Builders of mowing machines need a small hydraulic motor to turn cutting reels, fans and spray pumps at the end of a pair of hoses. It must run equally well both ways, and some customers will drive it from an engine as a pump. It works outdoors among wet grass and dust, on oil up to 80 °C filtered to 10 microns. There is no room for a third hose. Several units often share one oil supply, so a mechanic must be able to trim each one's speed with hand tools and lock the setting.

We expect to sell 20,000 a year. The unit hangs on a moving arm, so mass matters.

| Need | Target or limit |
|---|---|
| Theoretical torque at 138 bar | at least 18 N m |
| Oil needed for 2,500 rpm | at most 30 L/min |
| Supply pressure | 138 bar continuous, 172 bar in short spells |
| Return pressure | up to 7 bar |
| Shaft loads | 30 N m peaks; 250 N sideways at mid-hub; 300 N thrust either way |
| Bearing life at 70 bar, 2,500 rpm, full side load | 1,000 h |
| Machine's mounting pad | 70 mm square; four M8 bolts on a 50.8 mm square; 45.2 mm register, 3.5 mm deep |
| Driven hub | 12.7 mm bore, 25 mm long, back face 39.5 mm in front of the pad; 3.175 mm square key; 3/8-24 nut |
| Hose fittings | two, SAE J1926 size 10 (7/8-14 UNF) |
| Oil passage, port to working chambers | at least 10 mm across |
| Room behind the pad | 130 mm deep, 110 mm wide, 100 mm high |
| Mass | at most 1.75 kg |
| Works cost | at most 45 euros |

**Design reasoning**

**What the brief fixes**

1. **Displacement: 9.5 cc/rev.** 18 N m at 138 bar needs 18 × 2π / 13.8 MPa = 8.2 cc. 30 L/min at 2,500 rpm allows 12 cc. At 9.5 cc the torque is 9.5 × 13.8 / 2π = 20.9 N m, and the theoretical flow is 23.8 L/min, which leaves 6 L/min for leakage.

2. **Design loads.** I size the shaft for 35.6 N m, 311 N sideways and 356 N thrust, and the body for 172.5 bar on either side.

**One loaded shaft instead of two**

3. **A gerotor set.** An external gear pair of module 3 with 10 teeth would need a width of about 17 mm (2π × 3² × 10 × 17 = 9.6 cc) and would fit. But it needs a second shaft and two more loaded bearings, which works against the cost aim. A piston unit has many more precise pieces. A gerotor has two rotors and one shaft, and runs both ways by symmetry.

4. **Rotor proportions.** Six lobes run in seven teeth, with centres 2.8 mm apart and a width of 14.56 mm. The ring between the inner rotor's tip and root radii gives π(21.77² − 16.17²) × 14.56 = 9.7 cc; the mean over a turn is slightly less, 9.5 cc. Half the offset would need twice the width. That doubles the side force of the oil and lengthens the bearing span.

5. **The oil's side force sizes the shaft.** At 138 bar it is 13.8 × 14.56 × 38 = 7.6 kN, shared by needle bearings 35.65 mm apart on centres. Bending is about 7.6 × 35.65/4 − 7.6 × 14.56/8 = 54 N m. At 14.28 mm the shaft's fatigue margin at the rotor keyseat would be about 1.4 at 138 bar and 1.1 with full side load or at 172 bar; with both, its life would be finite. So the journals and the rotor seat are 5/8 in (15.88 mm): (15.88/14.28)³ = 1.37 lifts the 1.1 to 1.5, and both together to about 1.2. In front of the bearings only the hub bends the shaft, by 311 N × 81 mm = 25 N m at the rear ring groove, so the thrust bearing and seal sit on 14.28 mm. The steel is case-hardened 16MnCr5, so that the needles run directly on it.

6. **A short rotor key.** At 35.6 N m the 12 mm key bears on its flank with about 4.5 kN / (12 × 2.4) = 156 MPa, so it is hardened. Its 17 mm seat reaches only 0.2 mm inside each bearing cup. A much longer seat would run under the needles.

**Holding hundredths in an aluminium body**

7. **Aluminium.** The four body castings come to roughly 0.75 kg. In iron they would weigh about 2 kg, over the limit without rotors or shaft.

8. **A separate centre ring.** A blind rotor pocket in the housing would need its depth held to hundredths down to the corner. A through-bored ring is simply ground on both sides: 14.60 mm against 14.56 mm rotors gives 0.04 mm side play, with metal clamped to metal.

9. **Carrying the outer rotor on oil.** Pressure pushes it against the ring's bore. A notch from each kidney-shaped port feeds a groove 0.5 mm deep in the bore on the same side, which pushes back. No bearing liner is bought.

10. **Four 5/16 in bolts.** At 30 N m each pulls 30 / (0.2 × 7.94 mm) = 18.9 kN, 76 kN together. Even 172.5 bar over the whole 66.2 mm seal circle gives 59 kN.

**A shaft seal without a drain hose**

11. **Two ball checks.** Leakage collects behind the seal. With no way out, its pressure would climb toward working pressure. Drillings lead it past the front bearing, with 1.1 mm of wall between, to two checks, one to each side of the rotors; the ball on the low-pressure side opens. The seal then sees the return pressure plus the check's drop. I choose a 25 bar seal: at 7 bar of return pressure it leaves 18 bar for that drop, which is to be tested with hot oil.

**Trimming the speed**

12. **A needle bypass.** A cross passage in the rear cover joins both ports. Three turns lift the needle 3.2 mm, and a lock nut holds it. The cone shuts on a pressed-in steel seat, which spares the soft casting. It is no relief valve. Driven as a pump into a shut line, the unit could burst, so the machine needs a relief valve, open by 172 bar, on each line it can pump into. The fitting sheet in every box demands these valves, and no builder gets units before his circuit plan shows them.

**Mounting**

13. **A separate flange.** It carries the register and the seal. Its hub and the housing's nose hold the body off, leaving 26 mm between the flange's back and the body lugs for the M8 heads. The corner slots are cast open and need no drilling.

**How the pieces are made at 20,000 a year**

- Flange: pressure die cast A380, machined, passivated. It needs draft and thin walls, so the mounting face is sunk 2.3 mm.
- Housing, ring and cover: gravity die cast A356, heat treated. Their walls are heavy and must be oil-tight. Running faces are ground; bearing seats and dowel holes share one holding, within 0.02 mm.
- Rotors: pressed and sintered, flanks sized in a press, hardened in gas, ground and paired to a 0.03 mm tip gap. The outlines have no undercuts. This saves cutting them from solid, for cost.
- Shaft: turned, keyseats milled, hardened behind the thread, ground.
- Valve body, seat and needle: turned from bar. Check plugs: cold headed and rolled. Check springs: coiled from wire. Caps: moulded.
- Bought: bearings, thrust washers, retaining rings, seal, O-rings, balls, keys, dowels, bolts, washers, screws and nut.

**Order of assembly**

1. Press a needle bearing and both dowels into the housing. Fit balls, springs and plugs.
2. Build the thrust bearing between its retaining rings on the shaft, rear ring first; push the shaft in from the front.
3. Press the seal into the flange, lay the O-ring in the nose, slide the flange over the shaft on a sleeve, and fit four screws.
4. Fit the keys, rotors, O-ring and ring.
5. Press the valve seat and second bearing into the cover, add its O-ring, fit the cover and tighten the bolts crosswise.
6. Screw in the valve with its needle backed out, close the needle and lock it. Run both ways, then cap the ports.

**Check against the brief**

| Target | Verdict |
|---|---|
| Torque | met: 20.9 N m |
| 2,500 rpm on 30 L/min | to be tested; 23.8 L/min before leakage |
| 138 / 172 bar | missed for now: the cover's port-to-kidney corners are too weak, as told below; once they are mended, to be tested by pulsing |
| 7 bar return, two hoses | two hoses met; seal pressure to be tested |
| Shaft loads | to be tested in fatigue, at the rotor keyseat and the ring grooves |
| Bearing life | to be tested. Front bearing: 1.93 kN from oil + 0.90 kN from the hub = 2.83 kN; (14/2.83)^(10/3) million turns is about 1,370 h, if the supplier confirms at least 14 kN for the 5/8 in bearing |
| Pad, bolts, register | sizes met: 69.8 mm square on 70 mm, 50.8 mm, 45.2 × 3.1 mm in a 3.5 mm depth; the register's clearance must still be set, as it is drawn at the full 45.2 mm |
| Hub and fittings | sizes met: 12.7 mm seat, 24 mm long so that the nut clamps the 25 mm hub, 39.5 mm in front of the pad; 3.175 mm key, 3/8-24 thread; two 7/8-14 ports. The seat's tolerance in the hub is still to be chosen |
| Speed trim with hand tools, lockable | tools and lock met: slotted needle and lock nut; the range of speeds is to be tested |
| 10 mm passage | missed in part: ports are cored at least 16 mm across, but the kidneys are slots about 6 to 11 mm wide, and 8 mm at the height of the ports. Each has some 400 mm² of area, but the port opens into it over only about 6 × 16 = 96 mm². The rotors set the width; will the buyer accept that instead of a 10 mm hole, which has 79 mm²? |
| Room | missed with hoses on: the unit itself is 115.1 deep, 95 wide with caps and 85.6 high, but hose fittings on both sides will need more than 110 mm of width. Will the buyer leave both sides open for them? Turning the ports would not help, as only 14.9 mm is left in depth and 14.4 mm in height |
| Mass | met: about 1.43 kg of 1.75 kg |
| Cost | not costed; served by sintered rotors, cast bodies, no liner and standard bearings. Quotes must be added up against the 45 euros before release |
| Wet grass and dust | not shown: the seal's one lip faces the oil and the shaft is bare steel. A dust lip or shield, and rust protection, must be chosen and then tried in wet dust |
| Oil at 80 °C, 10 microns | NBR suits the heat; wear of the rotors and bore is to be tested |
| Use as a pump | to be tested both ways, with its suction |

**Trade-offs I accept**

- The shaft's fatigue margin at the rotor keyseat is estimated at 1.5 with full side load or at 172 bar, but only about 1.2 with both.
- The hub hangs about 92 mm in front of the first bearing. A third bearing would help, at more cost and length.
- Steady work at 138 bar wears the bearings out sooner: each carries 3.8 kN from the oil alone, and (14/3.8)^(10/3) million turns is about 500 h at 2,500 rpm.
- The tip gap depends on low hardening distortion and on pairing.
- The ring is prone to casting voids; section the first ones.
- Passivation slows white bloom but does not protect against salt.

**Open points, not yet in the model that follows**

- Holding up release: cover corners, hose room, the buyer's answer on slot width, dust and rust at the shaft, the fits of register and hub, cost.
- The cover's port-to-kidney corners may last about a million full pressure cycles. Its upper bolt seats may set locally, and then need thicker lugs; inspect both after pulsing. A crack would spray hot oil, so larger radii, milled in because the casting cores meet there at a sharp edge, and thicker walls must carry the corners well past that life, at some mass. Still to be worked out are the radius that a cutter can reach through the port and the wall that goes with it; between kidney and bearing there are 5.9 mm.

design.py (build123d, millimetres) builds the pieces and their assembly, and ends with product, the parts list, where each made piece names the folder of its shop programs. Its other words: bodies: what moves as one, the first standing still; joins: how the copies of a body hold; joints: a tree, each at 0 in the pose drawn; after: joints that move first; holds_by: the pair that keeps a setting, or hand, or load; loose: taken away before the rest moves; flexible: thin and springy; stops: copies that meet at the end of a range; couples: gears, screws, belts and cables; springs: their two ends; order: each copy with the way it comes from, and how far; show: about six seconds of the product at work; stands: false if it is held, hung or bolted down; mounted: what a wall, door or bench holds; comes_out: pulls right out; part_of: the larger machine; yearly: how many are made in a year; spec: the ratings, loads, sizes and flows of such a product; tolerances: datums, sizes and fits that matter, by piece. Part 1 of 2:

FILE: design.py
"""Reversible gerotor hydraulic motor / pump, 9.5 cc/rev, with a needle bypass."""
from cmath import rect
from functools import cache
from math import pi, radians, sqrt, tan

from build123d import *


# The flange is pressure die cast; housing, ring and cover have heavy, oil-tight walls and are gravity die cast.
# Machining stock in gravity and pressure dies; draft outside, on cores and in shallow recesses
STOCK, DIE_STOCK, DRAFT, CORE_DRAFT, SUNK_DRAFT, BLEND = 1, 0.4, 1.5, 3.5, 10, 1
POINT, SEAT_CONE = tan(radians(20)), tan(radians(31))  # slopes of 140 and 118 degree drill points
TPI_24, TPI_18, TPI_14 = 25.4 / 24, 25.4 / 18, 25.4 / 14
TAP_LEAD = 2.2  # pitches of unfinished thread at the end of a tapped hole

TEETH, ECC, TOOTH_CIRCLE, TOOTH_R, TIP_GAP, ROOT_R, ROOT_FILLET = 7, 2.8, 27, 8, 0.03, 24.8, 3
ROTOR_BORE, ROTOR_PLAY, SIDE_PLAY = 58, 0.06, 0.04
# Each kidney feeds a balancing groove in the ring's bore; the oil spreads from it over the lands and carries the outer rotor
BALANCE_H, BALANCE_ANGLE, BALANCE_END_R, NOTCH_W, NOTCH_H = 0.5, 28, 8, 2, 1
KIDNEY_IN, KIDNEY_OUT, KIDNEY_END_R, LAND_W, LAND_ANGLE = 16.2, 24.7, 2.2, 25.6, 82

# Outline shared by housing, ring and cover, about the outer rotor's centre; bolts 5/16-18 UNC at 30 N m, on hard washers
BODY_R, LUG_R, NECK_R, BOLT_PITCH, DOWEL_AT, DOWEL_BOSS_R, RING_W = 38.1, 8.3, 5, 55, 37, 5.8, 14.6
BOLT_D, BOLT_LEN, BOLT_THREAD, BOLT_AF, BOLT_HEAD_H, BOLT_HOLE = 7.94, 41.3, 28.6, 9.5, 7, 8.5
BOLT_FLANGE, BOLT_FLANGE_H, BOLT_WASHER, BOLT_SPOT = 13.5, 1.2, (16, 8.4, 1.6), 16.5
BOLTS = [(x * BOLT_PITCH / 2, ECC + y * BOLT_PITCH / 2) for x, y in ((1, 1), (-1, 1), (-1, -1), (1, -1))]
DOWELS = {5: (0, ECC + DOWEL_AT), 4: (0, ECC - DOWEL_AT)}  # unequal, so that the cover fits one way only
LINE_UP = 0.02  # zone for the positions of each bearing seat and the dowel holes cut with it
DOWEL_LEN, DOWEL_SUNK, DOWEL_GRIP, DOWEL_PLAY, HOUSING_DOWEL, COVER_DOWEL = 24, 6.2, 0.02, 0.02, 7.5, 4.2
GROOVE_OD, GROOVE_W, GROOVE_H, BODY_ORING = 66.2, 2.7, 1.5, (62, 2)

# Flange: 4F17 four-bolt mount on a 50.8 square, pilot 45.2; screws #10-24 UNC at 5.5 N m
FLANGE_W, FLANGE_T, FLANGE_PARTING, MOUNT_PITCH, SLOT_W, TIP_R = 69.8, 6.3, 3, 50.8, 8.7, 1.8
PILOT_D, PILOT_H, LEDGE_D, RELIEF_R, RELIEF_AT, DISH_D, DISH = 45.2, 3.1, 47.6, 10, 29, 37.5, 1.5
RIM_W, SUNK, PAD_W, SHAFT_HOLE = 4.4, 2.3, 18.5, 16.5
HUB_END, HUB_R, HUB_BOSS_R, SCREW_CIRCLE = 21, 18.6, 6.2, 44.4
SCREW_D, SCREW_LEN, SCREW_HEAD, SCREW_HEX, SCREW_HOLE, SCREW_SINK, SINK_ANGLE = 4.83, 28.6, 9.8, 3.175, 5.3, 10, 82
SPIGOT_D, SPIGOT_H, SPIGOT_PLAY, CHAMBER_D = 28, 3, 0.06, 22.8
# The seal stands under the return pressure, which must stay below 8 bar, plus the leak oil's drop through the check
SEAL_D, SEAL_W, SEAL_AT, SEAL_SEAT, SEAL_GRIP, SEAL_LEAD = 22.2, 6.35, 1, 8, 0.1, 15

# Front housing, from its running face
HOUSING_LEN, BODY_LEN, LUG_LEN, BAND_LEN, BAND_STEP = 30, 17, 18.5, 4.8, 0.5
NOSE_BOSS_R, POCKET_R, POCKET_DEPTH, RIB_W, RIB_ANGLE = 5.4, 31.2, 6, 6, 42
PAD_LEN, PAD_SIZE, FLAT_SIZE, FLAT_ANGLE, EJECTOR_AT, EJECTOR_R = 11.3, (15, 7), (17, 4), 20, (14.5, 33), 4
CROSS_HALF, CROSS_R, CHECK_Y, CHECK_Z = 38.6, 9.3, 10.8, -16
SCREW_DRILL, SCREW_THREAD, SCREW_DRILLED, SHADOW_DEPTH = 3.8, 12, 14, 2
GLAND_D, GLAND_H, NOSE_ORING = 32.8, 1.4, (29, 1.8)
BEARING_OD, BEARING_W, BEARING_SUNK, BEARING_GRIP, SHOULDER_D, NOSE_CORED = 20.64, 19.05, 1, 0.04, 19.6, 15
THRUST_OD, THRUST_ID, THRUST_W, WASHER_T, THRUST_BORE, END_PLAY = 25.4, 14.4, 2, 1.6, 26, 0.15

# Seal-relief checks, from the middle of the cross boss; plugs 5/16-24 UNF at 3.5 N m
PLUG_HEAD, PLUG_HEAD_H, PLUG_HEX, PLUG_SOCKET, PLUG_SEAT, SPOT_D = 11.1, 2.7, 3.2, 2.5, 35.8, 14
PLUG_D, PLUG_DRILL, PLUG_LEN, PLUG_TAPPED, PLUG_NECK = 7.94, 6.9, 10.5, 12.5, 6.3
PLUG_GLAND, PLUG_GLAND_H, PLUG_ORING = 8.8, 2.2, (6.1, 1.6)
BALL_D, BALL_LIFT, SEAT_APEX, CROSS_HOLE, FEED_X, DRAIN_X, PIN_D = 6.35, 1.5, 11.5, 3, 19.5, 7, 4
SPRING_OD, SPRING_WIRE, SPRING_FREE = 5.4, 0.4, 11.5

# Rear cover, from its running face; ports SAE J1926-1 size 10, 7/8-14 UNF
COVER_PARTING, PLATE_T, COVER_LUG, DRUM_R, DRUM_DRAFT, DRUM_LEN, HEAD_ROOM = 3, 8, 8.4, 37, 15, 25, 13.2
PORT_Z, PORT_FACE, PORT_BOSS_R, PORT_SPOT, PORT_SPOT_H = 19, 45, 17.3, 36, 0.5
PORT_D, PORT_DRILL, PORT_MOUTH, PORT_CONE, PORT_CONE_H, PORT_FULL_THREAD = 22.225, 20.5, 23.9, 15, 2.5, 16.7
PORT_CORED, KIDNEY_DEPTH, COVER_CORED = 27.5, 18, 22  # each port ends in its kidney, short of the wall round the bearing
CAP_D, CAP_T, CAP_BORE = 30, 2.5, 18.6
CAP_LEN, CAP_FLOOR, CAP_PLAY, CAP_RIB, CAP_RIBS, CAP_GRIP = 14, 1.2, 0.1, 2, 8, 0.8

# Bypass cartridge, from the face of its boss; body 5/8-18 UNF at 25 N m, needle 3/8-24 UNF, nut at 15 N m
BYPASS_Y, BYPASS_Z, BYPASS_FACE, BYPASS_R, VALVE_SPOT = -27, 37, 19, 12, 26
VALVE_AF, VALVE_H, NUT_AF, NUT_H, NEEDLE_END, NEEDLE_SLOT = 19, 14, 14.3, 5.6, 21, (1.2, 2)
VALVE_D, VALVE_DRILL, VALVE_LEN, VALVE_TAPPED, VALVE_NECK = 15.875, 14.5, 14.4, 17.4, 13.7
VALVE_GLAND, VALVE_GLAND_H, VALVE_ORING, VALVE_BORE, VALVE_STOP = 16.5, 2.4, (13.2, 1.8), 10.5, 0
SEAT_D, SEAT_MOUTH, SEAT_OD, SEAT_LEN, SEAT_GRIP = 4, 4.6, 6.5, 6, 0.06  # steel seat, pressed in dry; its fit holds it against reversed flow
SEAT_PILOT, SEAT_END, SEAT_LEAD = 6.3, 5.9, 1  # the seat's lead-in clears the unreamed foot of its pocket
SEAT_DEPTH, SEAT_HOLE, STEM_D, NEEDLE_TIP, NEEDLE_CONE, NEEDLE_TURNS = 23, 34, 6, 2, 60, 3
PISTON_LEN, PISTON_PLAY, PISTON_GROOVE, PISTON_GROOVE_W, NEEDLE_ORING = 7, 0.06, 8.1, 2, (8, 1.5)
LEAD_IN = (11.5, 1.4)  # mouth and depth of the cone that eases the needle's O-ring in
PASSAGE_D, PASSAGE_SPOT = 4.5, (5, 21)  # from each kidney to its side of the seat; diameter and depth of its spot face
RISER_PADS = ((3, PORT_Z + PORT_BOSS_R + 0.5, 32), (BYPASS_Y, BYPASS_Z + BYPASS_R + 0.5, 23))  # y, z and diameter
PASSAGES = ((Vector(-8.7, -16.9), Vector(1, BYPASS_Y, BYPASS_Z - 4)), (Vector(17, -8.5), Vector(13.5, BYPASS_Y, BYPASS_Z)))

# Shaft, from the mounting face: 5/8 in journals, 9/16 in under thrust bearing and seal, 1/2 in keyed end, 3/8-24 UNF tip
SHAFT_D, JOURNAL_D, SHAFT_BORE, END_D, TIP_D, TIP_RELIEF, RELIEF_W = 14.28, 15.88, 15.91, 12.7, 9.525, 8, 2
SHAFT_TIP, SHAFT_END, SHAFT_STEP, CENTRE_D, EDGE = -78.5, -63.5, -39.5, 3.5, 0.5
CLIP_GROOVE, CLIP_GROOVE_W, CLIP_T, CLIP_OD = 13.46, 1, 0.9, 17.5
ROTOR_KEY, ROTOR_KEY_SUNK, KEY_PLAY, KEYWAY_TO = (12, 5), 3, 0.05, 10.5  # its seat ends short of the needles' tracks
HUB_KEY, HUB_KEY_SUNK, KEY_GRIP, KEY_ANGLE = (19.05, 3.175), 1.8, 0.03, -30

# Worked out from the sizes above
AXIS_H = DOWEL_AT + DOWEL_BOSS_R - ECC
RING_AT = HUB_END + HOUSING_LEN
COVER_AT = RING_AT + RING_W
ROTOR_W, ROTOR_MID = RING_W - SIDE_PLAY, RING_AT + RING_W / 2
SPIGOT_END = HUB_END + SPIGOT_H
STACK_AT, STACK_W = SPIGOT_END + END_PLAY, THRUST_W + 2 * WASHER_T
BEARING_SEAT = BEARING_SUNK + BEARING_W
THRUST_DEPTH = SPIGOT_H + STACK_W + 2 * END_PLAY
NOSE_BORES = ((GLAND_D, GLAND_H), (SPIGOT_D, SPIGOT_H + EDGE), (THRUST_BORE, THRUST_DEPTH))
SEAL_LEAD_H = (CHAMBER_D - SEAL_D) / 2 / tan(radians(SEAL_LEAD))
BALANCE_TO = ROTOR_BORE / 2 + BALANCE_H
CLIPS_AT = (STACK_AT - CLIP_GROOVE_W, STACK_AT + STACK_W)
JOURNAL_AT = CLIPS_AT[1] + CLIP_GROOVE_W + (JOURNAL_D - SHAFT_D) / 2  # a 45 degree cone leads up to the journals
SHAFT_TAIL = COVER_AT + BEARING_SEAT - EDGE
CENTRE_DEPTH = CENTRE_D / 2 / tan(radians(30))
KEYSEATS = (((sum(ROTOR_KEY), ROTOR_KEY[1]), ROTOR_MID, JOURNAL_D / 2 - ROTOR_KEY_SUNK),
            ([size - KEY_GRIP for size in HUB_KEY], (SHAFT_END + SHAFT_STEP) / 2, END_D / 2 - HUB_KEY_SUNK))
SINK_SLOPE = 0.5 / tan(radians(SINK_ANGLE / 2))
SINK_APEX = SUNK + SCREW_HEAD * SINK_SLOPE
SCREWS = [(x * SCREW_CIRCLE / 2, y * SCREW_CIRCLE / 2) for x, y in ((1, 0), (0, 1), (-1, 0), (0, -1))]
BALL_AT = SEAT_APEX + BALL_D / 2 * sqrt(1 + SEAT_CONE ** 2)
SPRING_AT = BALL_AT + sqrt((BALL_D / 2) ** 2 - (SPRING_OD / 2 - SPRING_WIRE) ** 2)
SPRING_LEN = PLUG_SEAT - PLUG_LEN - SPRING_AT
PIN_END = BALL_AT + BALL_D / 2 + BALL_LIFT - PLUG_SEAT
PORT_TAPPED = PORT_FULL_THREAD + TAP_LEAD * TPI_14
PORT_DRILLED = PORT_TAPPED + 1.6 * TPI_14
CONE_RISE = 0.5 / tan(radians(NEEDLE_CONE / 2))
PISTON_TOP = VALVE_STOP - NEEDLE_TURNS * TPI_24
PISTON_MID = PISTON_TOP - PISTON_LEN / 2
SIDES, FLIP, BASE = (-1, 1), Rot(180, 0, 0), (Align.CENTER, Align.CENTER, Align.MIN)


def turned(*profile):
    """A solid of revolution about Z from (diameter, z) corners."""
    with BuildPart() as part:
        with BuildSketch(Plane.XZ):
            Polygon(*[(d / 2, z) for d, z in profile], align=None)
        revolve(axis=Axis.Z)
    return part.part


def sleeve(outer, inner, z0, z1):
    return turned((inner, z0), (outer, z0), (outer, z1), (inner, z1))


def drilled(d, depth, point=POINT):
    """The room of a hole that runs down from z = 0 and ends in the drill's point."""
    return turned((0, 0), (d, 0), (d, -depth), (0, -depth - point * d / 2))


def tapered(d, depth, draft=CORE_DRAFT):
    """A cast boss or core pin that runs down from z = 0."""
    return turned((0, 0), (d, 0), (d - 2 * depth * tan(radians(draft)), -depth), (0, -depth))


def sideways(side, x, y, z):
    """A frame on a cross boss, whose Z points outward along X."""
    return Plane((side * x, y, z), x_dir=(0, 1, 0), z_dir=(side, 0, 0)).location


def blended(sketch, r):
    """Rounds an outline's inside corners, or with a negative r its outside corners."""
    return offset(offset(sketch, r, mode=Mode.PRIVATE), -r, mode=Mode.PRIVATE)


def body_outline(dowel_bosses=True):
    with BuildSketch() as outline:
        with Locations((0, ECC)):
            Circle(BODY_R)
        with Locations(*BOLTS):
            Circle(LUG_R)
        if dowel_bosses:
            with Locations(*DOWELS.values()):
                Circle(DOWEL_BOSS_R)
    return blended(outline.sketch, NECK_R)


def nose_outline(boss_r):
    with BuildSketch() as outline:
        Circle(HUB_R)
        with Locations(*SCREWS):
            Circle(boss_r)
    return blended(outline.sketch, 2 * BLEND)


def slotted_square(width, slot):
    with BuildSketch() as outline:
        Rectangle(width, width)
        with PolarLocations(MOUNT_PITCH / sqrt(2) + width / 2, 4, 45):
            SlotCenterToCenter(width, slot, mode=Mode.SUBTRACT)
    return blended(outline.sketch, -TIP_R)


def kidneys():
    """Inlet and outlet; the lands between them are one rotor pocket wide."""
    with BuildSketch() as ports:
        with Locations((0, ECC)):
            Circle(KIDNEY_OUT)
        Circle(KIDNEY_IN, mode=Mode.SUBTRACT)
        with Locations((0, ECC)):
            Trapezoid(LAND_W, 2 * BODY_R, LAND_ANGLE, rotation=180, mode=Mode.SUBTRACT)
    return blended(ports.sketch, -KIDNEY_END_R)


def housing_pockets():
    with BuildSketch() as pockets:
        with Locations((0, ECC)):
            Circle(POCKET_R)
        Circle(HUB_R + BLEND, mode=Mode.SUBTRACT)
        Rectangle(RIB_W, 4 * BODY_R, mode=Mode.SUBTRACT)
        with Locations(*SCREWS):
            Circle(NOSE_BOSS_R + BLEND, mode=Mode.SUBTRACT)
        with Locations((0, CHECK_Y - BLEND)):
            Rectangle(4 * BODY_R, 2 * (CROSS_R + 2.5), mode=Mode.SUBTRACT)
        with Locations(*[(side * EJECTOR_AT[0], EJECTOR_AT[1]) for side in SIDES]):
            Circle(EJECTOR_R, mode=Mode.SUBTRACT)
        with Locations(*[Rot(0, 0, -90 + side * (90 - RIB_ANGLE)) for side in SIDES]):
            Rectangle(BODY_R, RIB_W, align=(Align.MIN, Align.CENTER), mode=Mode.SUBTRACT)
    return blended(pockets.sketch, -1.5 * BLEND)


def cross_boss(half, r, height, edge=BLEND):
    """A bar along X that stands on z = 0 and is rounded about an axis at the given height."""
    with BuildPart() as boss:
        with BuildSketch():
            Rectangle(2 * half, 2 * (r + height * tan(radians(DRAFT))))
        extrude(amount=height + r, taper=DRAFT)
        fillet(boss.edges().group_by(Axis.Z)[-1].filter_by(Axis.X), r - 0.5)
        if edge:
            ends = boss.faces().sort_by(Axis.X)
            fillet([e for end in (ends[0], ends[-1]) for e in end.edges() if e.center().Z > 1], edge)
    return boss.part


def drafted(outline, z0, z1, angle=DRAFT, edge=0):
    """An outline at z0 drawn to z1 with draft, its far edge rounded."""
    way = Vector(0, 0, z1 - z0).normalized()
    with BuildPart() as block:
        extrude(Pos(0, 0, z0) * outline, abs(z1 - z0), dir=way)
        draft(block.faces().filter_by(Axis.Z, reverse=True), Plane((0, 0, z0), z_dir=way), angle)
        if edge:
            fillet(block.faces().sort_by(Axis((0, 0, 0), way))[-1].edges(), edge)
    return block.part


def roots(part, z):
    """The edges at which bosses stand on the flat faces at z."""
    floors = part.faces().filter_by(Plane.XY).filter_by_position(Axis.Z, z - 0.01, z + 0.01)
    return [edge for floor in floors for wire in floor.inner_wires() for edge in wire.edges()]


def oring_groove():
    return Pos(0, ECC) * sleeve(GROOVE_OD, GROOVE_OD - 2 * GROOVE_W, -GROOVE_H, GROOVE_H)


@cache
def flange_casting():
    front, end = -PILOT_H - DIE_STOCK, SPIGOT_END + DIE_STOCK
    with BuildSketch() as pilot:
        Circle(LEDGE_D / 2)
        with PolarLocations(RELIEF_AT, 4):
            Circle(RELIEF_R, mode=Mode.SUBTRACT)
    with BuildPart() as flange:
        add([drafted(slotted_square(FLANGE_W, SLOT_W), FLANGE_PARTING, face, CORE_DRAFT) for face in (-DIE_STOCK, FLANGE_T)])
        add(drafted(slotted_square(FLANGE_W - 2 * RIM_W, PAD_W), -DIE_STOCK, SUNK, SUNK_DRAFT, BLEND), mode=Mode.SUBTRACT)
        add(drafted(blended(pilot.sketch, -BLEND), SUNK, front, CORE_DRAFT))
        with Locations(Pos(0, 0, front) * FLIP):
            add(tapered(DISH_D, DISH + DIE_STOCK, 30), mode=Mode.SUBTRACT)
        add(drafted(nose_outline(HUB_BOSS_R), FLANGE_T, HUB_END + DIE_STOCK))
        fillet(roots(flange, FLANGE_T) + roots(flange, SUNK), 0.6 * BLEND)
        with Locations(Pos(0, 0, HUB_END) * FLIP):
            add(tapered(SPIGOT_D + 3 * DIE_STOCK, end - HUB_END))
        with Locations((0, 0, end)):
            add(tapered(CHAMBER_D - DIE_STOCK, SPIGOT_END - SEAL_AT, 2), mode=Mode.SUBTRACT)
        with Locations(*SCREWS):
            add(turned((0, front), (SCREW_SINK + 1, front), (SCREW_SINK + 0.3, SUNK), (SCREW_HOLE + 2, SUNK), (SCREW_HOLE - 1.7, FLANGE_PARTING),
                       (SCREW_HOLE - DIE_STOCK, HUB_END + DIE_STOCK), (0, HUB_END + DIE_STOCK)), mode=Mode.SUBTRACT)
    return flange.part


def make_flange():
    """z = 0 is the mounting face."""
    far = 2 * FLANGE_W
    with BuildPart() as flange:
        add(flange_casting())
        split(bisect_by=Plane.XY.offset(-PILOT_H))
        split(bisect_by=Plane.XY.offset(SPIGOT_END), keep=Keep.BOTTOM)
        add([sleeve(far, PILOT_D, -far, 0), sleeve(far, SPIGOT_D - SPIGOT_PLAY, HUB_END, far)], mode=Mode.SUBTRACT)
        mouth = DISH - PILOT_H
        add(turned((0, mouth - EDGE), (SHAFT_HOLE + 4 * EDGE, mouth - EDGE), (SHAFT_HOLE, mouth + EDGE), (SHAFT_HOLE, SEAL_AT), (SEAL_D, SEAL_AT),
                   (SEAL_D, SEAL_SEAT), (CHAMBER_D, SEAL_SEAT + SEAL_LEAD_H), (CHAMBER_D, far), (0, far)), mode=Mode.SUBTRACT)
        with Locations(*SCREWS):
            Hole(SCREW_HOLE / 2)
            add(turned((0, -far), (SCREW_SINK, -far), (SCREW_SINK, SINK_APEX - SCREW_SINK * SINK_SLOPE), (0, SINK_APEX)), mode=Mode.SUBTRACT)
    return flange.part

@cache
def housing_casting():
    with BuildSketch() as pads:
        with Locations((0, ECC)):
            with PolarLocations(DOWEL_AT + 1.2, 2, 90):
                Trapezoid(*PAD_SIZE, 55, rotation=-90)
        fillet(pads.vertices(), 1.5)
    with BuildSketch() as band:
        with Locations(*DOWELS.values()):
            Circle(DOWEL_BOSS_R)
        with Locations(BOLTS[0]):
            Circle(LUG_R + BAND_STEP)
        with Locations(Pos(0, ECC) * Rot(0, 0, FLAT_ANGLE) * Pos(0, BODY_R - FLAT_SIZE[1] / 2 + BAND_STEP)):
            Rectangle(*FLAT_SIZE)
    lug_face = 2 * (LUG_R - BLEND - (BODY_LEN + STOCK) * tan(radians(DRAFT))) - 0.2
    with BuildPart() as housing:
        add(drafted(body_outline(False), STOCK, -BODY_LEN, edge=BLEND))
        add(drafted(nose_outline(NOSE_BOSS_R), -BODY_LEN, -HOUSING_LEN - STOCK))
        add(Pos(0, CHECK_Y, STOCK) * FLIP * cross_boss(CROSS_HALF, CROSS_R, STOCK - CHECK_Z))
        fillet([edge for edge in housing.edges(Select.NEW) if edge.center().Z < 0], BLEND)
        add([drafted(face, STOCK, -BAND_LEN) for face in band.faces()])
        add([drafted(face, STOCK, -PAD_LEN) for face in pads.faces()])
        with Locations(*[(x, y, -BODY_LEN) for x, y in BOLTS]):
            add(tapered(lug_face, LUG_LEN - BODY_LEN, SUNK_DRAFT))
        add([drafted(face, -BODY_LEN, POCKET_DEPTH - BODY_LEN, CORE_DRAFT, 0.8) for face in housing_pockets().faces()], mode=Mode.SUBTRACT)
        # Shallow copies of the kidneys balance the rotors
        add([drafted(face, STOCK, -SHADOW_DEPTH, SUNK_DRAFT, 1.5) for face in kidneys().faces()], mode=Mode.SUBTRACT)
        with Locations(Pos(0, 0, -HOUSING_LEN - STOCK) * FLIP):
            add(tapered(SHOULDER_D - 2 * STOCK, NOSE_CORED), mode=Mode.SUBTRACT)
    return housing.part

def make_housing():
    """z = 0 is the face that the rotors run on."""
    with BuildPart() as housing:
        add(housing_casting())
        split(bisect_by=Plane.XY, keep=Keep.BOTTOM)
        split(bisect_by=Plane.XY.offset(-HOUSING_LEN))
        add(oring_groove(), mode=Mode.SUBTRACT)
        CounterBoreHole(SHOULDER_D / 2, (BEARING_OD - BEARING_GRIP) / 2, BEARING_SEAT)
        with Locations(*BOLTS):
            Hole(BOLT_D / 2, HOUSING_LEN)
        for d, place in DOWELS.items():
            with Locations(place):
                add(drilled(d - DOWEL_GRIP, HOUSING_DOWEL), mode=Mode.SUBTRACT)
        with Locations(Pos(0, 0, -HOUSING_LEN) * FLIP):
            for d, depth in NOSE_BORES:
                add(drilled(d, depth, 0), mode=Mode.SUBTRACT)
            with Locations(*SCREWS):
                add(drilled(SCREW_D, SCREW_THREAD, 0), mode=Mode.SUBTRACT)
                add(drilled(SCREW_DRILL, SCREW_DRILLED), mode=Mode.SUBTRACT)
        for side in SIDES:
            with Locations(sideways(side, PLUG_SEAT, CHECK_Y, CHECK_Z)):
                Cylinder(SPOT_D / 2, CROSS_R, align=BASE, mode=Mode.SUBTRACT)
                add(drilled(PLUG_GLAND, PLUG_GLAND_H, 0), mode=Mode.SUBTRACT)
                add(drilled(PLUG_D, PLUG_TAPPED, 0), mode=Mode.SUBTRACT)
                add(drilled(PLUG_DRILL, PLUG_SEAT - SEAT_APEX - SEAT_CONE * PLUG_DRILL / 2, SEAT_CONE), mode=Mode.SUBTRACT)
                add(drilled(CROSS_HOLE, PLUG_SEAT - DRAIN_X), mode=Mode.SUBTRACT)
            with Locations((side * FEED_X, CHECK_Y)):
                add(drilled(CROSS_HOLE, -CHECK_Z), mode=Mode.SUBTRACT)
            # Leak oil passes under the thrust washer and beside the bearing to each check
            with Locations(Pos(side * DRAIN_X, CHECK_Y, -HOUSING_LEN) * FLIP):
                add(drilled(CROSS_HOLE, HOUSING_LEN + CHECK_Z + BLEND), mode=Mode.SUBTRACT)
            with BuildSketch(Plane.XY.offset(THRUST_DEPTH - HOUSING_LEN)):
                SlotCenterPoint((side * DRAIN_X / 2, CHECK_Y / 2), (side * DRAIN_X, CHECK_Y), CROSS_HOLE)
            extrude(amount=NOTCH_H, mode=Mode.SUBTRACT)
    return housing.part


@cache
def ring_casting():
    with BuildPart() as ring:
        add(drafted(body_outline(), -STOCK, RING_W + STOCK))
        with Locations((0, ECC, RING_W + STOCK)):
            add(tapered(ROTOR_BORE - 2 * STOCK, RING_W + 2 * STOCK, 2.5), mode=Mode.SUBTRACT)
    return ring.part


def make_ring():
    with BuildPart() as ring:
        add(ring_casting())
        split(bisect_by=Plane.XY)
        split(bisect_by=Plane.XY.offset(RING_W), keep=Keep.BOTTOM)
        with Locations((0, ECC)):
            Hole(ROTOR_BORE / 2)
        with BuildSketch():
            for middle in (0, 180):
                with BuildLine(mode=Mode.PRIVATE):
                    path = CenterArc((0, ECC), BALANCE_TO - BALANCE_END_R, middle - BALANCE_ANGLE / 2, BALANCE_ANGLE)
                SlotArc(path, 2 * BALANCE_END_R)
        extrude(amount=RING_W, mode=Mode.SUBTRACT)
        with Locations(*BOLTS):
            Hole(BOLT_HOLE / 2)
        for d, place in DOWELS.items():
            with Locations(place):
                Hole((d + DOWEL_PLAY) / 2)
    return ring.part


def port_cores():
    return [sideways(side, PORT_FACE + 3, 0, PORT_Z) * tapered(PORT_DRILL - 2 * STOCK, PORT_CORED + 3, 2) for side in SIDES]


def cover_bosses():
    """The drum over the kidneys, the bar between the ports and the bypass boss, blended into each other."""
    with BuildSketch() as drum:
        with Locations((0, ECC)):
            Circle(DRUM_R)
    with BuildPart() as bosses:
        add(drafted(drum.sketch, COVER_PARTING, DRUM_LEN, DRUM_DRAFT, 3))
        add([Pos(0, 0, COVER_PARTING) * cross_boss(PORT_FACE + 2 * STOCK, PORT_BOSS_R, PORT_Z - COVER_PARTING, 0),
             Pos(0, BYPASS_Y, COVER_PARTING) * cross_boss(BYPASS_FACE + 2 * STOCK, BYPASS_R, BYPASS_Z - COVER_PARTING, 0)])
        fillet([edge for edge in bosses.edges(Select.NEW) if edge.center().Z > COVER_PARTING + 0.1], 1.5 * BLEND)
    return bosses.part


def port_roots(r=2 * BLEND):
    """The blends between the plate's rim and the port bosses that overhang it."""
    with BuildPart() as blends:
        with Locations((0, ECC, COVER_PARTING - r)):
            Cylinder(BODY_R + r / 2, r, align=BASE)
            Torus(BODY_R + r - 0.1, r, mode=Mode.SUBTRACT)
        Box(2 * PORT_FACE, 2 * PORT_BOSS_R, 2 * PLATE_T, mode=Mode.INTERSECT)
    return blends.part


@cache
def cover_casting():
    with BuildPart() as cover:
        add(drafted(body_outline(), COVER_PARTING, -STOCK))
        add(drafted(body_outline(), COVER_PARTING, PLATE_T, edge=BLEND))
        with Locations(*[Pos(x, y, COVER_PARTING) * FLIP for x, y in BOLTS]):
            add(tapered(2 * LUG_R - 0.1, COVER_LUG + STOCK - COVER_PARTING, DRAFT))
        add([cover_bosses(), port_roots()])
        # The risers stand on flat pads, and are sawn off there
        add([Pos(0, y, z) * tapered(d, BYPASS_R, -DRAFT) for y, z, d in RISER_PADS])
        # The drum stands on both sides of each bolt head and stiffens its lug
        with Locations(*[Pos(x, y, COVER_LUG + STOCK) * FLIP for x, y in BOLTS]):
            add(tapered(HEAD_ROOM, DRUM_LEN - COVER_LUG - STOCK, -DRAFT), mode=Mode.SUBTRACT)
        add([drafted(face, -STOCK, KIDNEY_DEPTH, 2.5, BLEND) for face in kidneys().faces()], mode=Mode.SUBTRACT)
        with Locations(Pos(0, 0, -STOCK) * FLIP):
            add(tapered(BEARING_OD - 2 * STOCK, COVER_CORED + STOCK, 2.5), mode=Mode.SUBTRACT)
        add(port_cores(), mode=Mode.SUBTRACT)
    return cover.part


def make_cover():
    """z = 0 is the face that the rotors run on."""
    with BuildPart() as cover:
        add(cover_casting())
        split(bisect_by=Plane.XY)
        add(oring_groove(), mode=Mode.SUBTRACT)
        with BuildSketch():
            with Locations(*[(side * KIDNEY_OUT, ECC) for side in SIDES]):
                SlotOverall(2 * (BALANCE_TO - KIDNEY_OUT), NOTCH_W)
        extrude(amount=NOTCH_H, mode=Mode.SUBTRACT)
        with Locations(FLIP):
            add(drilled(BEARING_OD - BEARING_GRIP, BEARING_SEAT, 0), mode=Mode.SUBTRACT)
        with Locations(*[(x, y, COVER_LUG) for x, y in BOLTS]):
            Hole(BOLT_HOLE / 2, COVER_LUG)
            Cylinder(BOLT_SPOT / 2, BYPASS_Z + BYPASS_R, align=BASE, mode=Mode.SUBTRACT)
        for d, place in DOWELS.items():
            with Locations(Pos(*place) * FLIP):
                add(drilled(d + DOWEL_PLAY, COVER_DOWEL), mode=Mode.SUBTRACT)
        for side in SIDES:
            with Locations(sideways(side, PORT_FACE, 0, PORT_Z)):
                add(sleeve(2 * BODY_R, 0, PORT_SPOT_H, 5), mode=Mode.SUBTRACT)
                Cylinder(PORT_SPOT / 2, 5, align=BASE, mode=Mode.SUBTRACT)
                add(tapered(PORT_MOUTH, 2 * PORT_CONE_H, PORT_CONE), mode=Mode.SUBTRACT)
                add(drilled(PORT_D, PORT_TAPPED, 0), mode=Mode.SUBTRACT)
                add(drilled(PORT_DRILL, PORT_DRILLED), mode=Mode.SUBTRACT)
        with Locations(sideways(-1, BYPASS_FACE, BYPASS_Y, BYPASS_Z)):
            Cylinder(VALVE_SPOT / 2, 3, align=BASE, mode=Mode.SUBTRACT)
            add(drilled(VALVE_GLAND, VALVE_GLAND_H, 0), mode=Mode.SUBTRACT)
            add(drilled(VALVE_D, VALVE_TAPPED, 0), mode=Mode.SUBTRACT)
            add(drilled(VALVE_DRILL, SEAT_DEPTH - POINT * (VALVE_DRILL - SEAT_OD) / 2), mode=Mode.SUBTRACT)
            add(drilled(SEAT_OD, SEAT_DEPTH + SEAT_LEN - EDGE, 0), mode=Mode.SUBTRACT)
            add(drilled(SEAT_PILOT, SEAT_DEPTH + SEAT_LEN, 0), mode=Mode.SUBTRACT)
            add(drilled(SEAT_D, SEAT_HOLE), mode=Mode.SUBTRACT)
        # Two slanted holes lead from spot faces in the kidneys' walls to either side of the seat
        for mouth, end in PASSAGES:
            with Locations(Plane(mouth, z_dir=mouth - end).location):
                add(drilled(*PASSAGE_SPOT, 0), mode=Mode.SUBTRACT)
                add(drilled(PASSAGE_D, (end - mouth).length), mode=Mode.SUBTRACT)
    return cover.part


def shaft_profile():
    grooves = [corner for z in CLIPS_AT for corner in
               ((SHAFT_D, z), (CLIP_GROOVE, z), (CLIP_GROOVE, z + CLIP_GROOVE_W), (SHAFT_D, z + CLIP_GROOVE_W))]
    return [(0, SHAFT_TIP + CENTRE_DEPTH), (CENTRE_D, SHAFT_TIP), (TIP_D - 2 * TPI_24, SHAFT_TIP), (TIP_D, SHAFT_TIP + TPI_24),
            (TIP_D, SHAFT_END - RELIEF_W), (TIP_RELIEF, SHAFT_END - RELIEF_W), (TIP_RELIEF, SHAFT_END),
            (END_D - 2 * EDGE, SHAFT_END), (END_D, SHAFT_END + EDGE), (END_D, SHAFT_STEP), (SHAFT_D - EDGE, SHAFT_STEP),
            (SHAFT_D, SHAFT_STEP + EDGE), *grooves, (JOURNAL_D, JOURNAL_AT), (JOURNAL_D, SHAFT_TAIL - EDGE), (JOURNAL_D - 2 * EDGE, SHAFT_TAIL),
            (CENTRE_D, SHAFT_TAIL), (0, SHAFT_TAIL - CENTRE_DEPTH)]


def make_shaft():
    """z = 0 lies in the flange's mounting face."""
    with BuildPart() as shaft:
        add(turned(*shaft_profile()))
        for size, z, floor in KEYSEATS:
            with Locations(sideways(1, floor, 0, z)):
                add(make_key(size), mode=Mode.SUBTRACT)
    return shaft.part


def lobe_point(angle, stock):
    """The inner rotor's flank: the path of an outer tooth's centre, less the tooth's radius."""
    centre = rect(TOOTH_CIRCLE, angle) + rect(ECC, TEETH * angle)
    normal = rect(TOOTH_CIRCLE, angle) + rect(TEETH * ECC, TEETH * angle)
    point = centre - (TOOTH_R + TIP_GAP - stock) * normal / abs(normal)
    return point.real, point.imag


def make_inner_rotor(stock=0):
    count = 24 * (TEETH - 1)
    with BuildPart() as rotor:
        with BuildSketch(Plane.XY.offset(-stock)):
            with BuildLine():
                for start in range(0, count, 2):
                    ThreePointArc(*[lobe_point(2 * pi * (start + k) / count, stock) for k in range(3)])
            make_face()
            Circle(SHAFT_BORE / 2 - stock, mode=Mode.SUBTRACT)
            RectangleRounded(KEYWAY_TO, ROTOR_KEY[1] + KEY_PLAY, EDGE, align=(Align.MIN, Align.CENTER), mode=Mode.SUBTRACT)
        extrude(amount=ROTOR_W + 2 * stock)
    return rotor.part


def make_outer_rotor(stock=0):
    with BuildSketch() as pockets:
        Circle(ROOT_R - stock)
        with PolarLocations(TOOTH_CIRCLE, TEETH):
            Circle(TOOTH_R + stock, mode=Mode.SUBTRACT)
    with BuildPart() as rotor:
        with BuildSketch(Plane.XY.offset(-stock)):
            Circle((ROTOR_BORE - ROTOR_PLAY) / 2 + stock)
            add(blended(pockets.sketch, stock - ROOT_FILLET), mode=Mode.SUBTRACT)
        extrude(amount=ROTOR_W + 2 * stock)
    return rotor.part


def make_valve_body():
    """z = 0 is the shoulder that bears on the cover."""
    with BuildPart() as valve:
        with BuildSketch():
            RegularPolygon(VALVE_AF / 2, 6, major_radius=False)
        extrude(amount=VALVE_H)
        add(chamfered(VALVE_AF, 0, VALVE_H), mode=Mode.INTERSECT)
        add(turned((0, 0), (VALVE_NECK, 0), (VALVE_NECK, -VALVE_GLAND_H), (VALVE_D, -VALVE_GLAND_H), (VALVE_D, 1 - VALVE_LEN),
                   (VALVE_D - 2, -VALVE_LEN), (0, -VALVE_LEN)))
        add(turned((0, VALVE_H), (TIP_D, VALVE_H), (TIP_D, VALVE_STOP), (VALVE_BORE, VALVE_STOP), (VALVE_BORE, LEAD_IN[1] - VALVE_LEN),
                   (LEAD_IN[0], -VALVE_LEN), (0, -VALVE_LEN)), mode=Mode.SUBTRACT)
    return valve.part


def chamfered(af, z0, z1):
    """The turned outline that breaks a hexagon's upper corners at 30 degrees."""
    return turned((0, z0), (1.2 * af, z0), (1.2 * af, z1 - 0.1 * af * tan(radians(30))), (af, z1), (0, z1))


def needle_profile():
    tip, foot = -SEAT_DEPTH - (SEAT_MOUTH - NEEDLE_TIP) * CONE_RISE, PISTON_TOP - PISTON_LEN
    land, groove = VALVE_BORE - PISTON_PLAY, (PISTON_MID - PISTON_GROOVE_W / 2, PISTON_MID + PISTON_GROOVE_W / 2)
    return [(0, tip), (NEEDLE_TIP, tip), (STEM_D, tip + (STEM_D - NEEDLE_TIP) * CONE_RISE),
            (STEM_D, foot), (land, foot), (land, groove[0]), (PISTON_GROOVE, groove[0]), (PISTON_GROOVE, groove[1]), (land, groove[1]),
            (land, PISTON_TOP), (TIP_RELIEF, PISTON_TOP), (TIP_RELIEF, PISTON_TOP + RELIEF_W), (TIP_D, PISTON_TOP + RELIEF_W),
            (TIP_D, NEEDLE_END - 0.8), (TIP_D - 1.6, NEEDLE_END), (0, NEEDLE_END)]


def make_needle():
    """Drawn on its seat, with the valve body's z = 0."""
    with BuildPart() as needle:
        add(turned(*needle_profile()))
        with Locations((0, 0, NEEDLE_END - NEEDLE_SLOT[1])):
            Box(TIP_D, *NEEDLE_SLOT, align=BASE, mode=Mode.SUBTRACT)
    return needle.part


def make_seat():
    """z = 0 is the face toward the needle, which shuts on the conical land in its mouth."""
    outer = SEAT_OD + SEAT_GRIP
    return turned((SEAT_MOUTH, 0), (outer, 0), (outer, SEAT_LEAD - SEAT_LEN), (SEAT_END, -SEAT_LEN), (SEAT_D, -SEAT_LEN),
                  (SEAT_D, (SEAT_D - SEAT_MOUTH) * CONE_RISE))


def plug_profile():
    """The pin guides the spring and limits the ball's lift."""
    return [(0, PIN_END), (PIN_D, PIN_END), (PIN_D, -PLUG_LEN), (PLUG_D - 1.6, -PLUG_LEN), (PLUG_D, 0.8 - PLUG_LEN),
            (PLUG_D, -PLUG_GLAND_H), (PLUG_NECK, -PLUG_GLAND_H), (PLUG_NECK, 0), (PLUG_HEAD, 0), (PLUG_HEAD, PLUG_HEAD_H - 0.3),
            (PLUG_HEAD - 0.6, PLUG_HEAD_H), (0, PLUG_HEAD_H)]


def make_plug():
    with BuildPart() as plug:
        add(turned(*plug_profile()))
        with BuildSketch(Plane.XY.offset(PLUG_HEAD_H)):
            RegularPolygon(PLUG_HEX / 2, 6, major_radius=False)
        extrude(amount=-PLUG_SOCKET, mode=Mode.SUBTRACT)
    return plug.part


def make_spring():
    # The room that the coils take up as fitted
    return sleeve(SPRING_OD, SPRING_OD - 2 * SPRING_WIRE, 0, SPRING_LEN)

def make_cap():
    """Its collar centres it in the port's mouth, and the crests of the thread bite into its ribs."""
    lean, collar = 2 * tan(radians(DRAFT)), PORT_MOUTH - CAP_PLAY
    body = PORT_DRILL - CAP_PLAY
    with BuildPart() as cap:
        add(turned((0, -CAP_LEN), (body - lean * (CAP_LEN - CAP_T), -CAP_LEN), (body, -CAP_T), (collar - 2 * CAP_T * tan(radians(PORT_CONE)), -CAP_T),
                   (collar, 0), (CAP_D, 0), (CAP_D - lean * CAP_T, CAP_T), (0, CAP_T)))
        with Locations((0, 0, -CAP_T)):
            with PolarLocations((PORT_DRILL + CAP_GRIP - CAP_RIB) / 2, CAP_RIBS):
                add(tapered(CAP_RIB, CAP_LEN - CAP_T, 2.5))
        with Locations((0, 0, CAP_T)):
            add(tapered(CAP_BORE, CAP_T + CAP_LEN - CAP_FLOOR, DRAFT), mode=Mode.SUBTRACT)
        fillet(cap.edges().group_by(Axis.Z)[-1], BLEND)
    return cap.part


def make_key(size):
    with BuildPart() as key:
        with BuildSketch():
            SlotOverall(*size, rotation=90)
        extrude(amount=size[1])
    return key.part


def make_rotor_key():
    """Its square ends let the whole flank bear."""
    return Box(ROTOR_KEY[1], *ROTOR_KEY, align=BASE)


def headed(d, length, *head):
    return turned((0, -length), (0.8 * d, -length), (d, 0.1 * d - length), *head, (0, head[-1][1]))


def make_screw():
    with BuildPart() as screw:
        add(headed(SCREW_D, SCREW_LEN, (SCREW_D, (SCREW_D - SCREW_HEAD) * SINK_SLOPE), (SCREW_HEAD, 0)))
        with BuildSketch():
            RegularPolygon(SCREW_HEX / 2, 6, major_radius=False)
        extrude(amount=-0.6 * SCREW_HEX, mode=Mode.SUBTRACT)
    return screw.part


def make_bolt():
    with BuildPart() as bolt:
        add(headed(BOLT_D, BOLT_LEN, (BOLT_D, 0), (BOLT_FLANGE, 0), (BOLT_FLANGE, BOLT_FLANGE_H), (BOLT_D, 2.5 * BOLT_FLANGE_H)))
        with BuildSketch():
            for turn in (0, 30):
                RegularPolygon(BOLT_AF / 2, 6, major_radius=False, rotation=turn)
        extrude(amount=BOLT_HEAD_H)
    return bolt.part


def make_nut():
    with BuildPart() as nut:
        with BuildSketch():
            RegularPolygon(NUT_AF / 2, 6, major_radius=False)
        extrude(amount=NUT_H)
        add(chamfered(NUT_AF, 0, NUT_H), mode=Mode.INTERSECT)
        Hole(TIP_D / 2)
    return nut.part


def make_clip():
    with BuildPart() as clip:
        add(sleeve(CLIP_OD, CLIP_GROOVE, 0, CLIP_T))
        Box(CLIP_OD, 2, 2 * CLIP_T, align=(Align.MIN, Align.CENTER, Align.MIN), mode=Mode.SUBTRACT)
    return clip.part

def make_seal():
    """The lip faces the oil."""
    case, lip = SEAL_D + SEAL_GRIP, SHAFT_D - 0.3
    return turned((SHAFT_D + 0.6, 0), (case - EDGE, 0), (case, EDGE), (case, SEAL_W), (case - 2.4, SEAL_W), (case - 2.4, 1.6), (SHAFT_D + 3, 1.6),
                  (SHAFT_D + 3, SEAL_W - 1), (SHAFT_D + 1, SEAL_W - 1), (lip, SEAL_W - 2), (SHAFT_D + 0.6, 2))


def make_oring(size):
    return Torus((size[0] + size[1]) / 2, size[1] / 2)


def make_dowel(d):
    return turned((0, 0), (0.8 * d, 0), (d, 0.1 * d), (d, DOWEL_LEN - 0.1 * d), (0.8 * d, DOWEL_LEN), (0, DOWEL_LEN))


def at(station):
    """A frame on the shaft's axis, whose Z points to the rear."""
    return Pos(station, 0, AXIS_H) * Plane.YZ.location


KEYED = Rot(0, 0, KEY_ANGLE)
KEYSEAT_FRAMES = [sideways(1, floor, 0, z) for size, z, floor in KEYSEATS]
CHECKS = [at(RING_AT) * sideways(side, 0, CHECK_Y, CHECK_Z) for side in SIDES]
PORTS = [at(COVER_AT) * sideways(side, PORT_FACE, 0, PORT_Z) for side in SIDES]
BYPASS = at(COVER_AT) * sideways(-1, BYPASS_FACE, BYPASS_Y, BYPASS_Z)

if __name__ == "__main__":
    bolt, screw, bolt_washer = make_bolt(), make_screw(), sleeve(*BOLT_WASHER[:2], 0, BOLT_WASHER[2])
    # Needle bearings and thrust cage let the oil through, but are drawn as plain rings of their outer sizes
    bearing, washer = sleeve(BEARING_OD, SHAFT_BORE, 0, BEARING_W), sleeve(THRUST_OD, THRUST_ID, 0, WASHER_T)
    plug, spring, cap, clip, ball = make_plug(), make_spring(), make_cap(), make_clip(), Sphere(BALL_D / 2)
    assembly = Compound(children=[
        at(RING_AT) * make_housing(),  # Front housing-1
        at(0) * make_flange(),  # Flange-1
        at(RING_AT) * make_ring(),  # Centre ring-1
        at(COVER_AT) * make_cover(),  # Rear cover-1
        at(0) * KEYED * make_shaft(),  # Shaft-1
        at(ROTOR_MID - ROTOR_W / 2) * KEYED * make_inner_rotor(),  # Inner rotor-1
        at(ROTOR_MID - ROTOR_W / 2) * Pos(0, ECC) * Rot(0, 0, 90) * make_outer_rotor(),  # Outer rotor-1
        at(0) * KEYED * KEYSEAT_FRAMES[0] * make_rotor_key(),  # Rotor key-1
        at(0) * KEYED * KEYSEAT_FRAMES[1] * make_key(HUB_KEY),  # Hub key-1
        *[at(z) * bearing for z in (RING_AT - BEARING_SEAT, COVER_AT + BEARING_SUNK)],  # Needle bearing
        *[at(z) * washer for z in (STACK_AT, STACK_AT + WASHER_T + THRUST_W)],  # Thrust washer
        at(STACK_AT + WASHER_T) * sleeve(THRUST_OD, THRUST_ID, 0, THRUST_W),  # Thrust bearing-1
        *[at(z + (CLIP_GROOVE_W - CLIP_T) / 2) * clip for z in CLIPS_AT],  # Retaining ring
        at(SEAL_AT) * make_seal(),  # Shaft seal-1
        at(HUB_END + GLAND_H / 2) * make_oring(NOSE_ORING),  # Flange O-ring-1
        *[at(z) * Pos(0, ECC) * make_oring(BODY_ORING) for z in (RING_AT - GROOVE_H / 2, COVER_AT + GROOVE_H / 2)],  # Body O-ring
        at(RING_AT - DOWEL_SUNK) * Pos(*DOWELS[5]) * make_dowel(5),  # Upper dowel-1
        at(RING_AT - DOWEL_SUNK) * Pos(*DOWELS[4]) * make_dowel(4),  # Lower dowel-1
        *[at(COVER_AT + COVER_LUG) * Pos(x, y) * bolt_washer for x, y in BOLTS],  # Bolt washer
        *[at(COVER_AT + COVER_LUG + BOLT_WASHER[2]) * Pos(x, y) * bolt for x, y in BOLTS],  # Body bolt
        *[at(SUNK) * Pos(x, y) * FLIP * screw for x, y in SCREWS],  # Flange screw
        *[check * Pos(0, 0, BALL_AT) * ball for check in CHECKS],  # Check ball
        *[check * Pos(0, 0, SPRING_AT) * spring for check in CHECKS],  # Check spring
        *[check * Pos(0, 0, PLUG_SEAT) * plug for check in CHECKS],  # Check plug
        *[check * Pos(0, 0, PLUG_SEAT - PLUG_GLAND_H / 2) * make_oring(PLUG_ORING) for check in CHECKS],  # Plug O-ring
        BYPASS * Pos(0, 0, -SEAT_DEPTH) * make_seat(),  # Valve seat-1
        BYPASS * Rot(0, 0, 20) * make_valve_body(),  # Valve body-1
        BYPASS * Pos(0, 0, -VALVE_GLAND_H / 2) * make_oring(VALVE_ORING),  # Valve O-ring-1
        BYPASS * make_needle(),  # Needle-1
        BYPASS * Pos(0, 0, PISTON_MID) * make_oring(NEEDLE_ORING),  # Needle O-ring-1
        BYPASS * Pos(0, 0, VALVE_H) * Rot(0, 0, 30) * make_nut(),  # Lock nut-1
        *[port * cap for port in PORTS],  # Port cap
    ])


def spot(frame, z=0):
    return list((frame * Pos(0, 0, z)).position)


def thread(male, d, pitch, z0, z1, frame=Location()):
    return {"male": male, "d": d, "pitch": pitch, "from": spot(frame, z0), "to": spot(frame, z1)}


def made(folder, material, finish, *threads):
    return {"folder": folder, "material": material, "finish": finish, **({"threads": threads} if threads else {})}


def oring(size):
    """Nitrile of 90 Shore A."""
    return {"bought": f"ORING {size[0]}x{size[1]}", "material": "rubber NBR", "finish": "black rubber"}


def lined_up(way):
    """The running face and the dowel holes are the datums of the bearing seat; way is the side on which the metal lies."""
    bores = [[x, y, way * COVER_DOWEL / 2] for x, y in (*DOWELS.values(), (0, 0))]
    return {"datums": [[0, ECC + KIDNEY_OUT, 0], *bores[:2]], "features": [{"at": bore, "size": "H7", "position": LINE_UP} for bore in bores]}


def put(way, travel, *copies):
    return [{"put": [copy], "from": way, "travel": travel} for copy in copies]


FRONT, REAR, NEAR, FAR = [-1, 0, 0], [1, 0, 0], [0, -1, 0], [0, 1, 0]
OPEN, CAP_OUT = 360 * NEEDLE_TURNS, 2 * CAP_LEN
KEY_SIDE = list(Vector(0, 1, 0).rotate(Axis.X, KEY_ANGLE))
AS_CAST, BLACK_ZINC = "#96938d cast aluminium", "#38383a zinc steel"
BLACK = {"material": "alloy steel 42CrMo4", "finish": "blackened steel"}
HARD = {"material": "bearing steel 100Cr6", "finish": "steel"}

product = {
    "name": "Gerotor hydraulic motor and pump, 9.5 cc/rev",
    "yearly": 20000,
    "pieces": {
        "Front housing": made("front_housing", "aluminium A356", AS_CAST, *[
            thread(False, PLUG_D, TPI_24, -PLUG_GLAND_H, -PLUG_TAPPED, sideways(side, PLUG_SEAT, CHECK_Y, CHECK_Z)) for side in SIDES]),
        "Flange": made("flange", "aluminium A380", "aluminium"),
        "Centre ring": made("centre_ring", "aluminium A356", AS_CAST),
        "Rear cover": made("rear_cover", "aluminium A356", AS_CAST,
                           thread(False, VALVE_D, TPI_18, -VALVE_GLAND_H, -VALVE_TAPPED, sideways(-1, BYPASS_FACE, BYPASS_Y, BYPASS_Z))),
        "Shaft": made("shaft", "case-hardening steel 16MnCr5", "polished steel"),
        "Inner rotor": made("inner_rotor", "sintered steel", "steel"),
        "Outer rotor": made("outer_rotor", "sintered steel", "steel"),
        "Valve body": made("valve_body", "free-cutting steel 11SMnPb30", BLACK_ZINC,
                           thread(True, VALVE_D, TPI_18, -VALVE_GLAND_H, -VALVE_LEN), thread(False, TIP_D, TPI_24, VALVE_H, VALVE_STOP)),
        "Valve seat": made("valve_seat", "free-cutting steel 11SMnPb30", "steel"),
        "Needle": made("needle", "free-cutting steel 11SMnPb30", BLACK_ZINC, thread(True, TIP_D, TPI_24, NEEDLE_END, PISTON_TOP + RELIEF_W)),
        "Check plug": made("check_plug", "cold-heading steel C10C", "#e0dcb8 zinc steel", thread(True, PLUG_D, TPI_24, -PLUG_GLAND_H, -PLUG_LEN)),
        "Check spring": made("check_spring", "spring steel", "steel"),
        "Port cap": made("port_cap", "LDPE", "#dcc81e plastic"),
        "Body bolt": {"bought": "12-point flange bolt 5/16-18 UNC x 1-5/8 in, 3/8 in across flats, with locking patch", **BLACK,
                      "threads": [thread(True, BOLT_D, TPI_18, BOLT_THREAD - BOLT_LEN, -BOLT_LEN)]},
        "Bolt washer": {"bought": "ISO7089 M8", "finish": "zinc steel"},  # 300 HV
        "Flange screw": {"bought": "countersunk socket screw #10-24 UNC x 1-1/8 in, with locking patch", **BLACK,
                         "threads": [thread(True, SCREW_D, TPI_24, -SCREW_D, -SCREW_LEN)]},
        "Lock nut": {"bought": "hex jam nut 3/8-24 UNF", "material": "mild steel S235", "finish": "zinc steel",
                     "threads": [thread(False, TIP_D, TPI_24, 0, NUT_H)]},
        "Upper dowel": {"bought": f"ISO2338 5x{DOWEL_LEN}"},
        "Lower dowel": {"bought": f"ISO2338 4x{DOWEL_LEN}"},
        "Check ball": {"bought": f"BALL {BALL_D}"},
        "Rotor key": {"bought": f"parallel key DIN 6885 B 5x5x{ROTOR_KEY[0]}, hardened to 45 HRC", "material": "alloy steel 42CrMo4", "finish": "steel"},
        "Hub key": {"bought": "square key 1/8 x 3/4 in, round ends", "material": "steel C45", "finish": "steel"},
        "Needle bearing": {"bought": "full-complement drawn cup needle bearing B-1012, 5/8 x 13/16 x 3/4 in, C at least 14 kN", **HARD},
        "Thrust bearing": {"bought": "needle thrust cage 9/16 x 1 x 5/64 in", **HARD},
        "Thrust washer": {"bought": "hardened thrust washer 9/16 x 1 x 1/16 in", **HARD},
        "Retaining ring": {"bought": "earless external retaining ring for a 9/16 in shaft", "material": "spring steel", "finish": "blackened steel", "flexible": True},
        # The seal's rubber is bonded to a steel case
        "Shaft seal": {"bought": "pressure lip seal 9/16 x 7/8 x 1/4 in, NBR, 25 bar", "material": "rubber NBR", "finish": "black rubber"},
        "Body O-ring": oring(BODY_ORING),
        "Flange O-ring": oring(NOSE_ORING),
        "Plug O-ring": oring(PLUG_ORING),
        "Valve O-ring": oring(VALVE_ORING),
        "Needle O-ring": oring(NEEDLE_ORING),
    },
    # The inner rotor floats along its key, one thrust washer turns with the shaft and the cage at half its speed
    "bodies": {
        "body": ["Front housing-1"],
        "shaft": ["Shaft-1", "Inner rotor-1", "Rotor key-1", "Hub key-1", "Retaining ring-1", "Retaining ring-2"],
        "outer rotor": ["Outer rotor-1"],
        "needle": ["Needle-1", "Needle O-ring-1"],
        "lock nut": ["Lock nut-1"],
        "ball 1": ["Check ball-1"],
        "ball 2": ["Check ball-2"],
        "cap 1": ["Port cap-1"],
        "cap 2": ["Port cap-2"],
    },
    "joins": [
        ["Needle bearing-1", "Front housing-1", "press"], ["Needle bearing-2", "Rear cover-1", "press"],
        ["Upper dowel-1", "Front housing-1", "press"], ["Lower dowel-1", "Front housing-1", "press"],
        ["Shaft seal-1", "Flange-1", "press"], ["Valve seat-1", "Rear cover-1", "press"],
        ["Hub key-1", "Shaft-1", "press"],  # a light P9 drive fit; in use the machine's hub traps the key
    ],
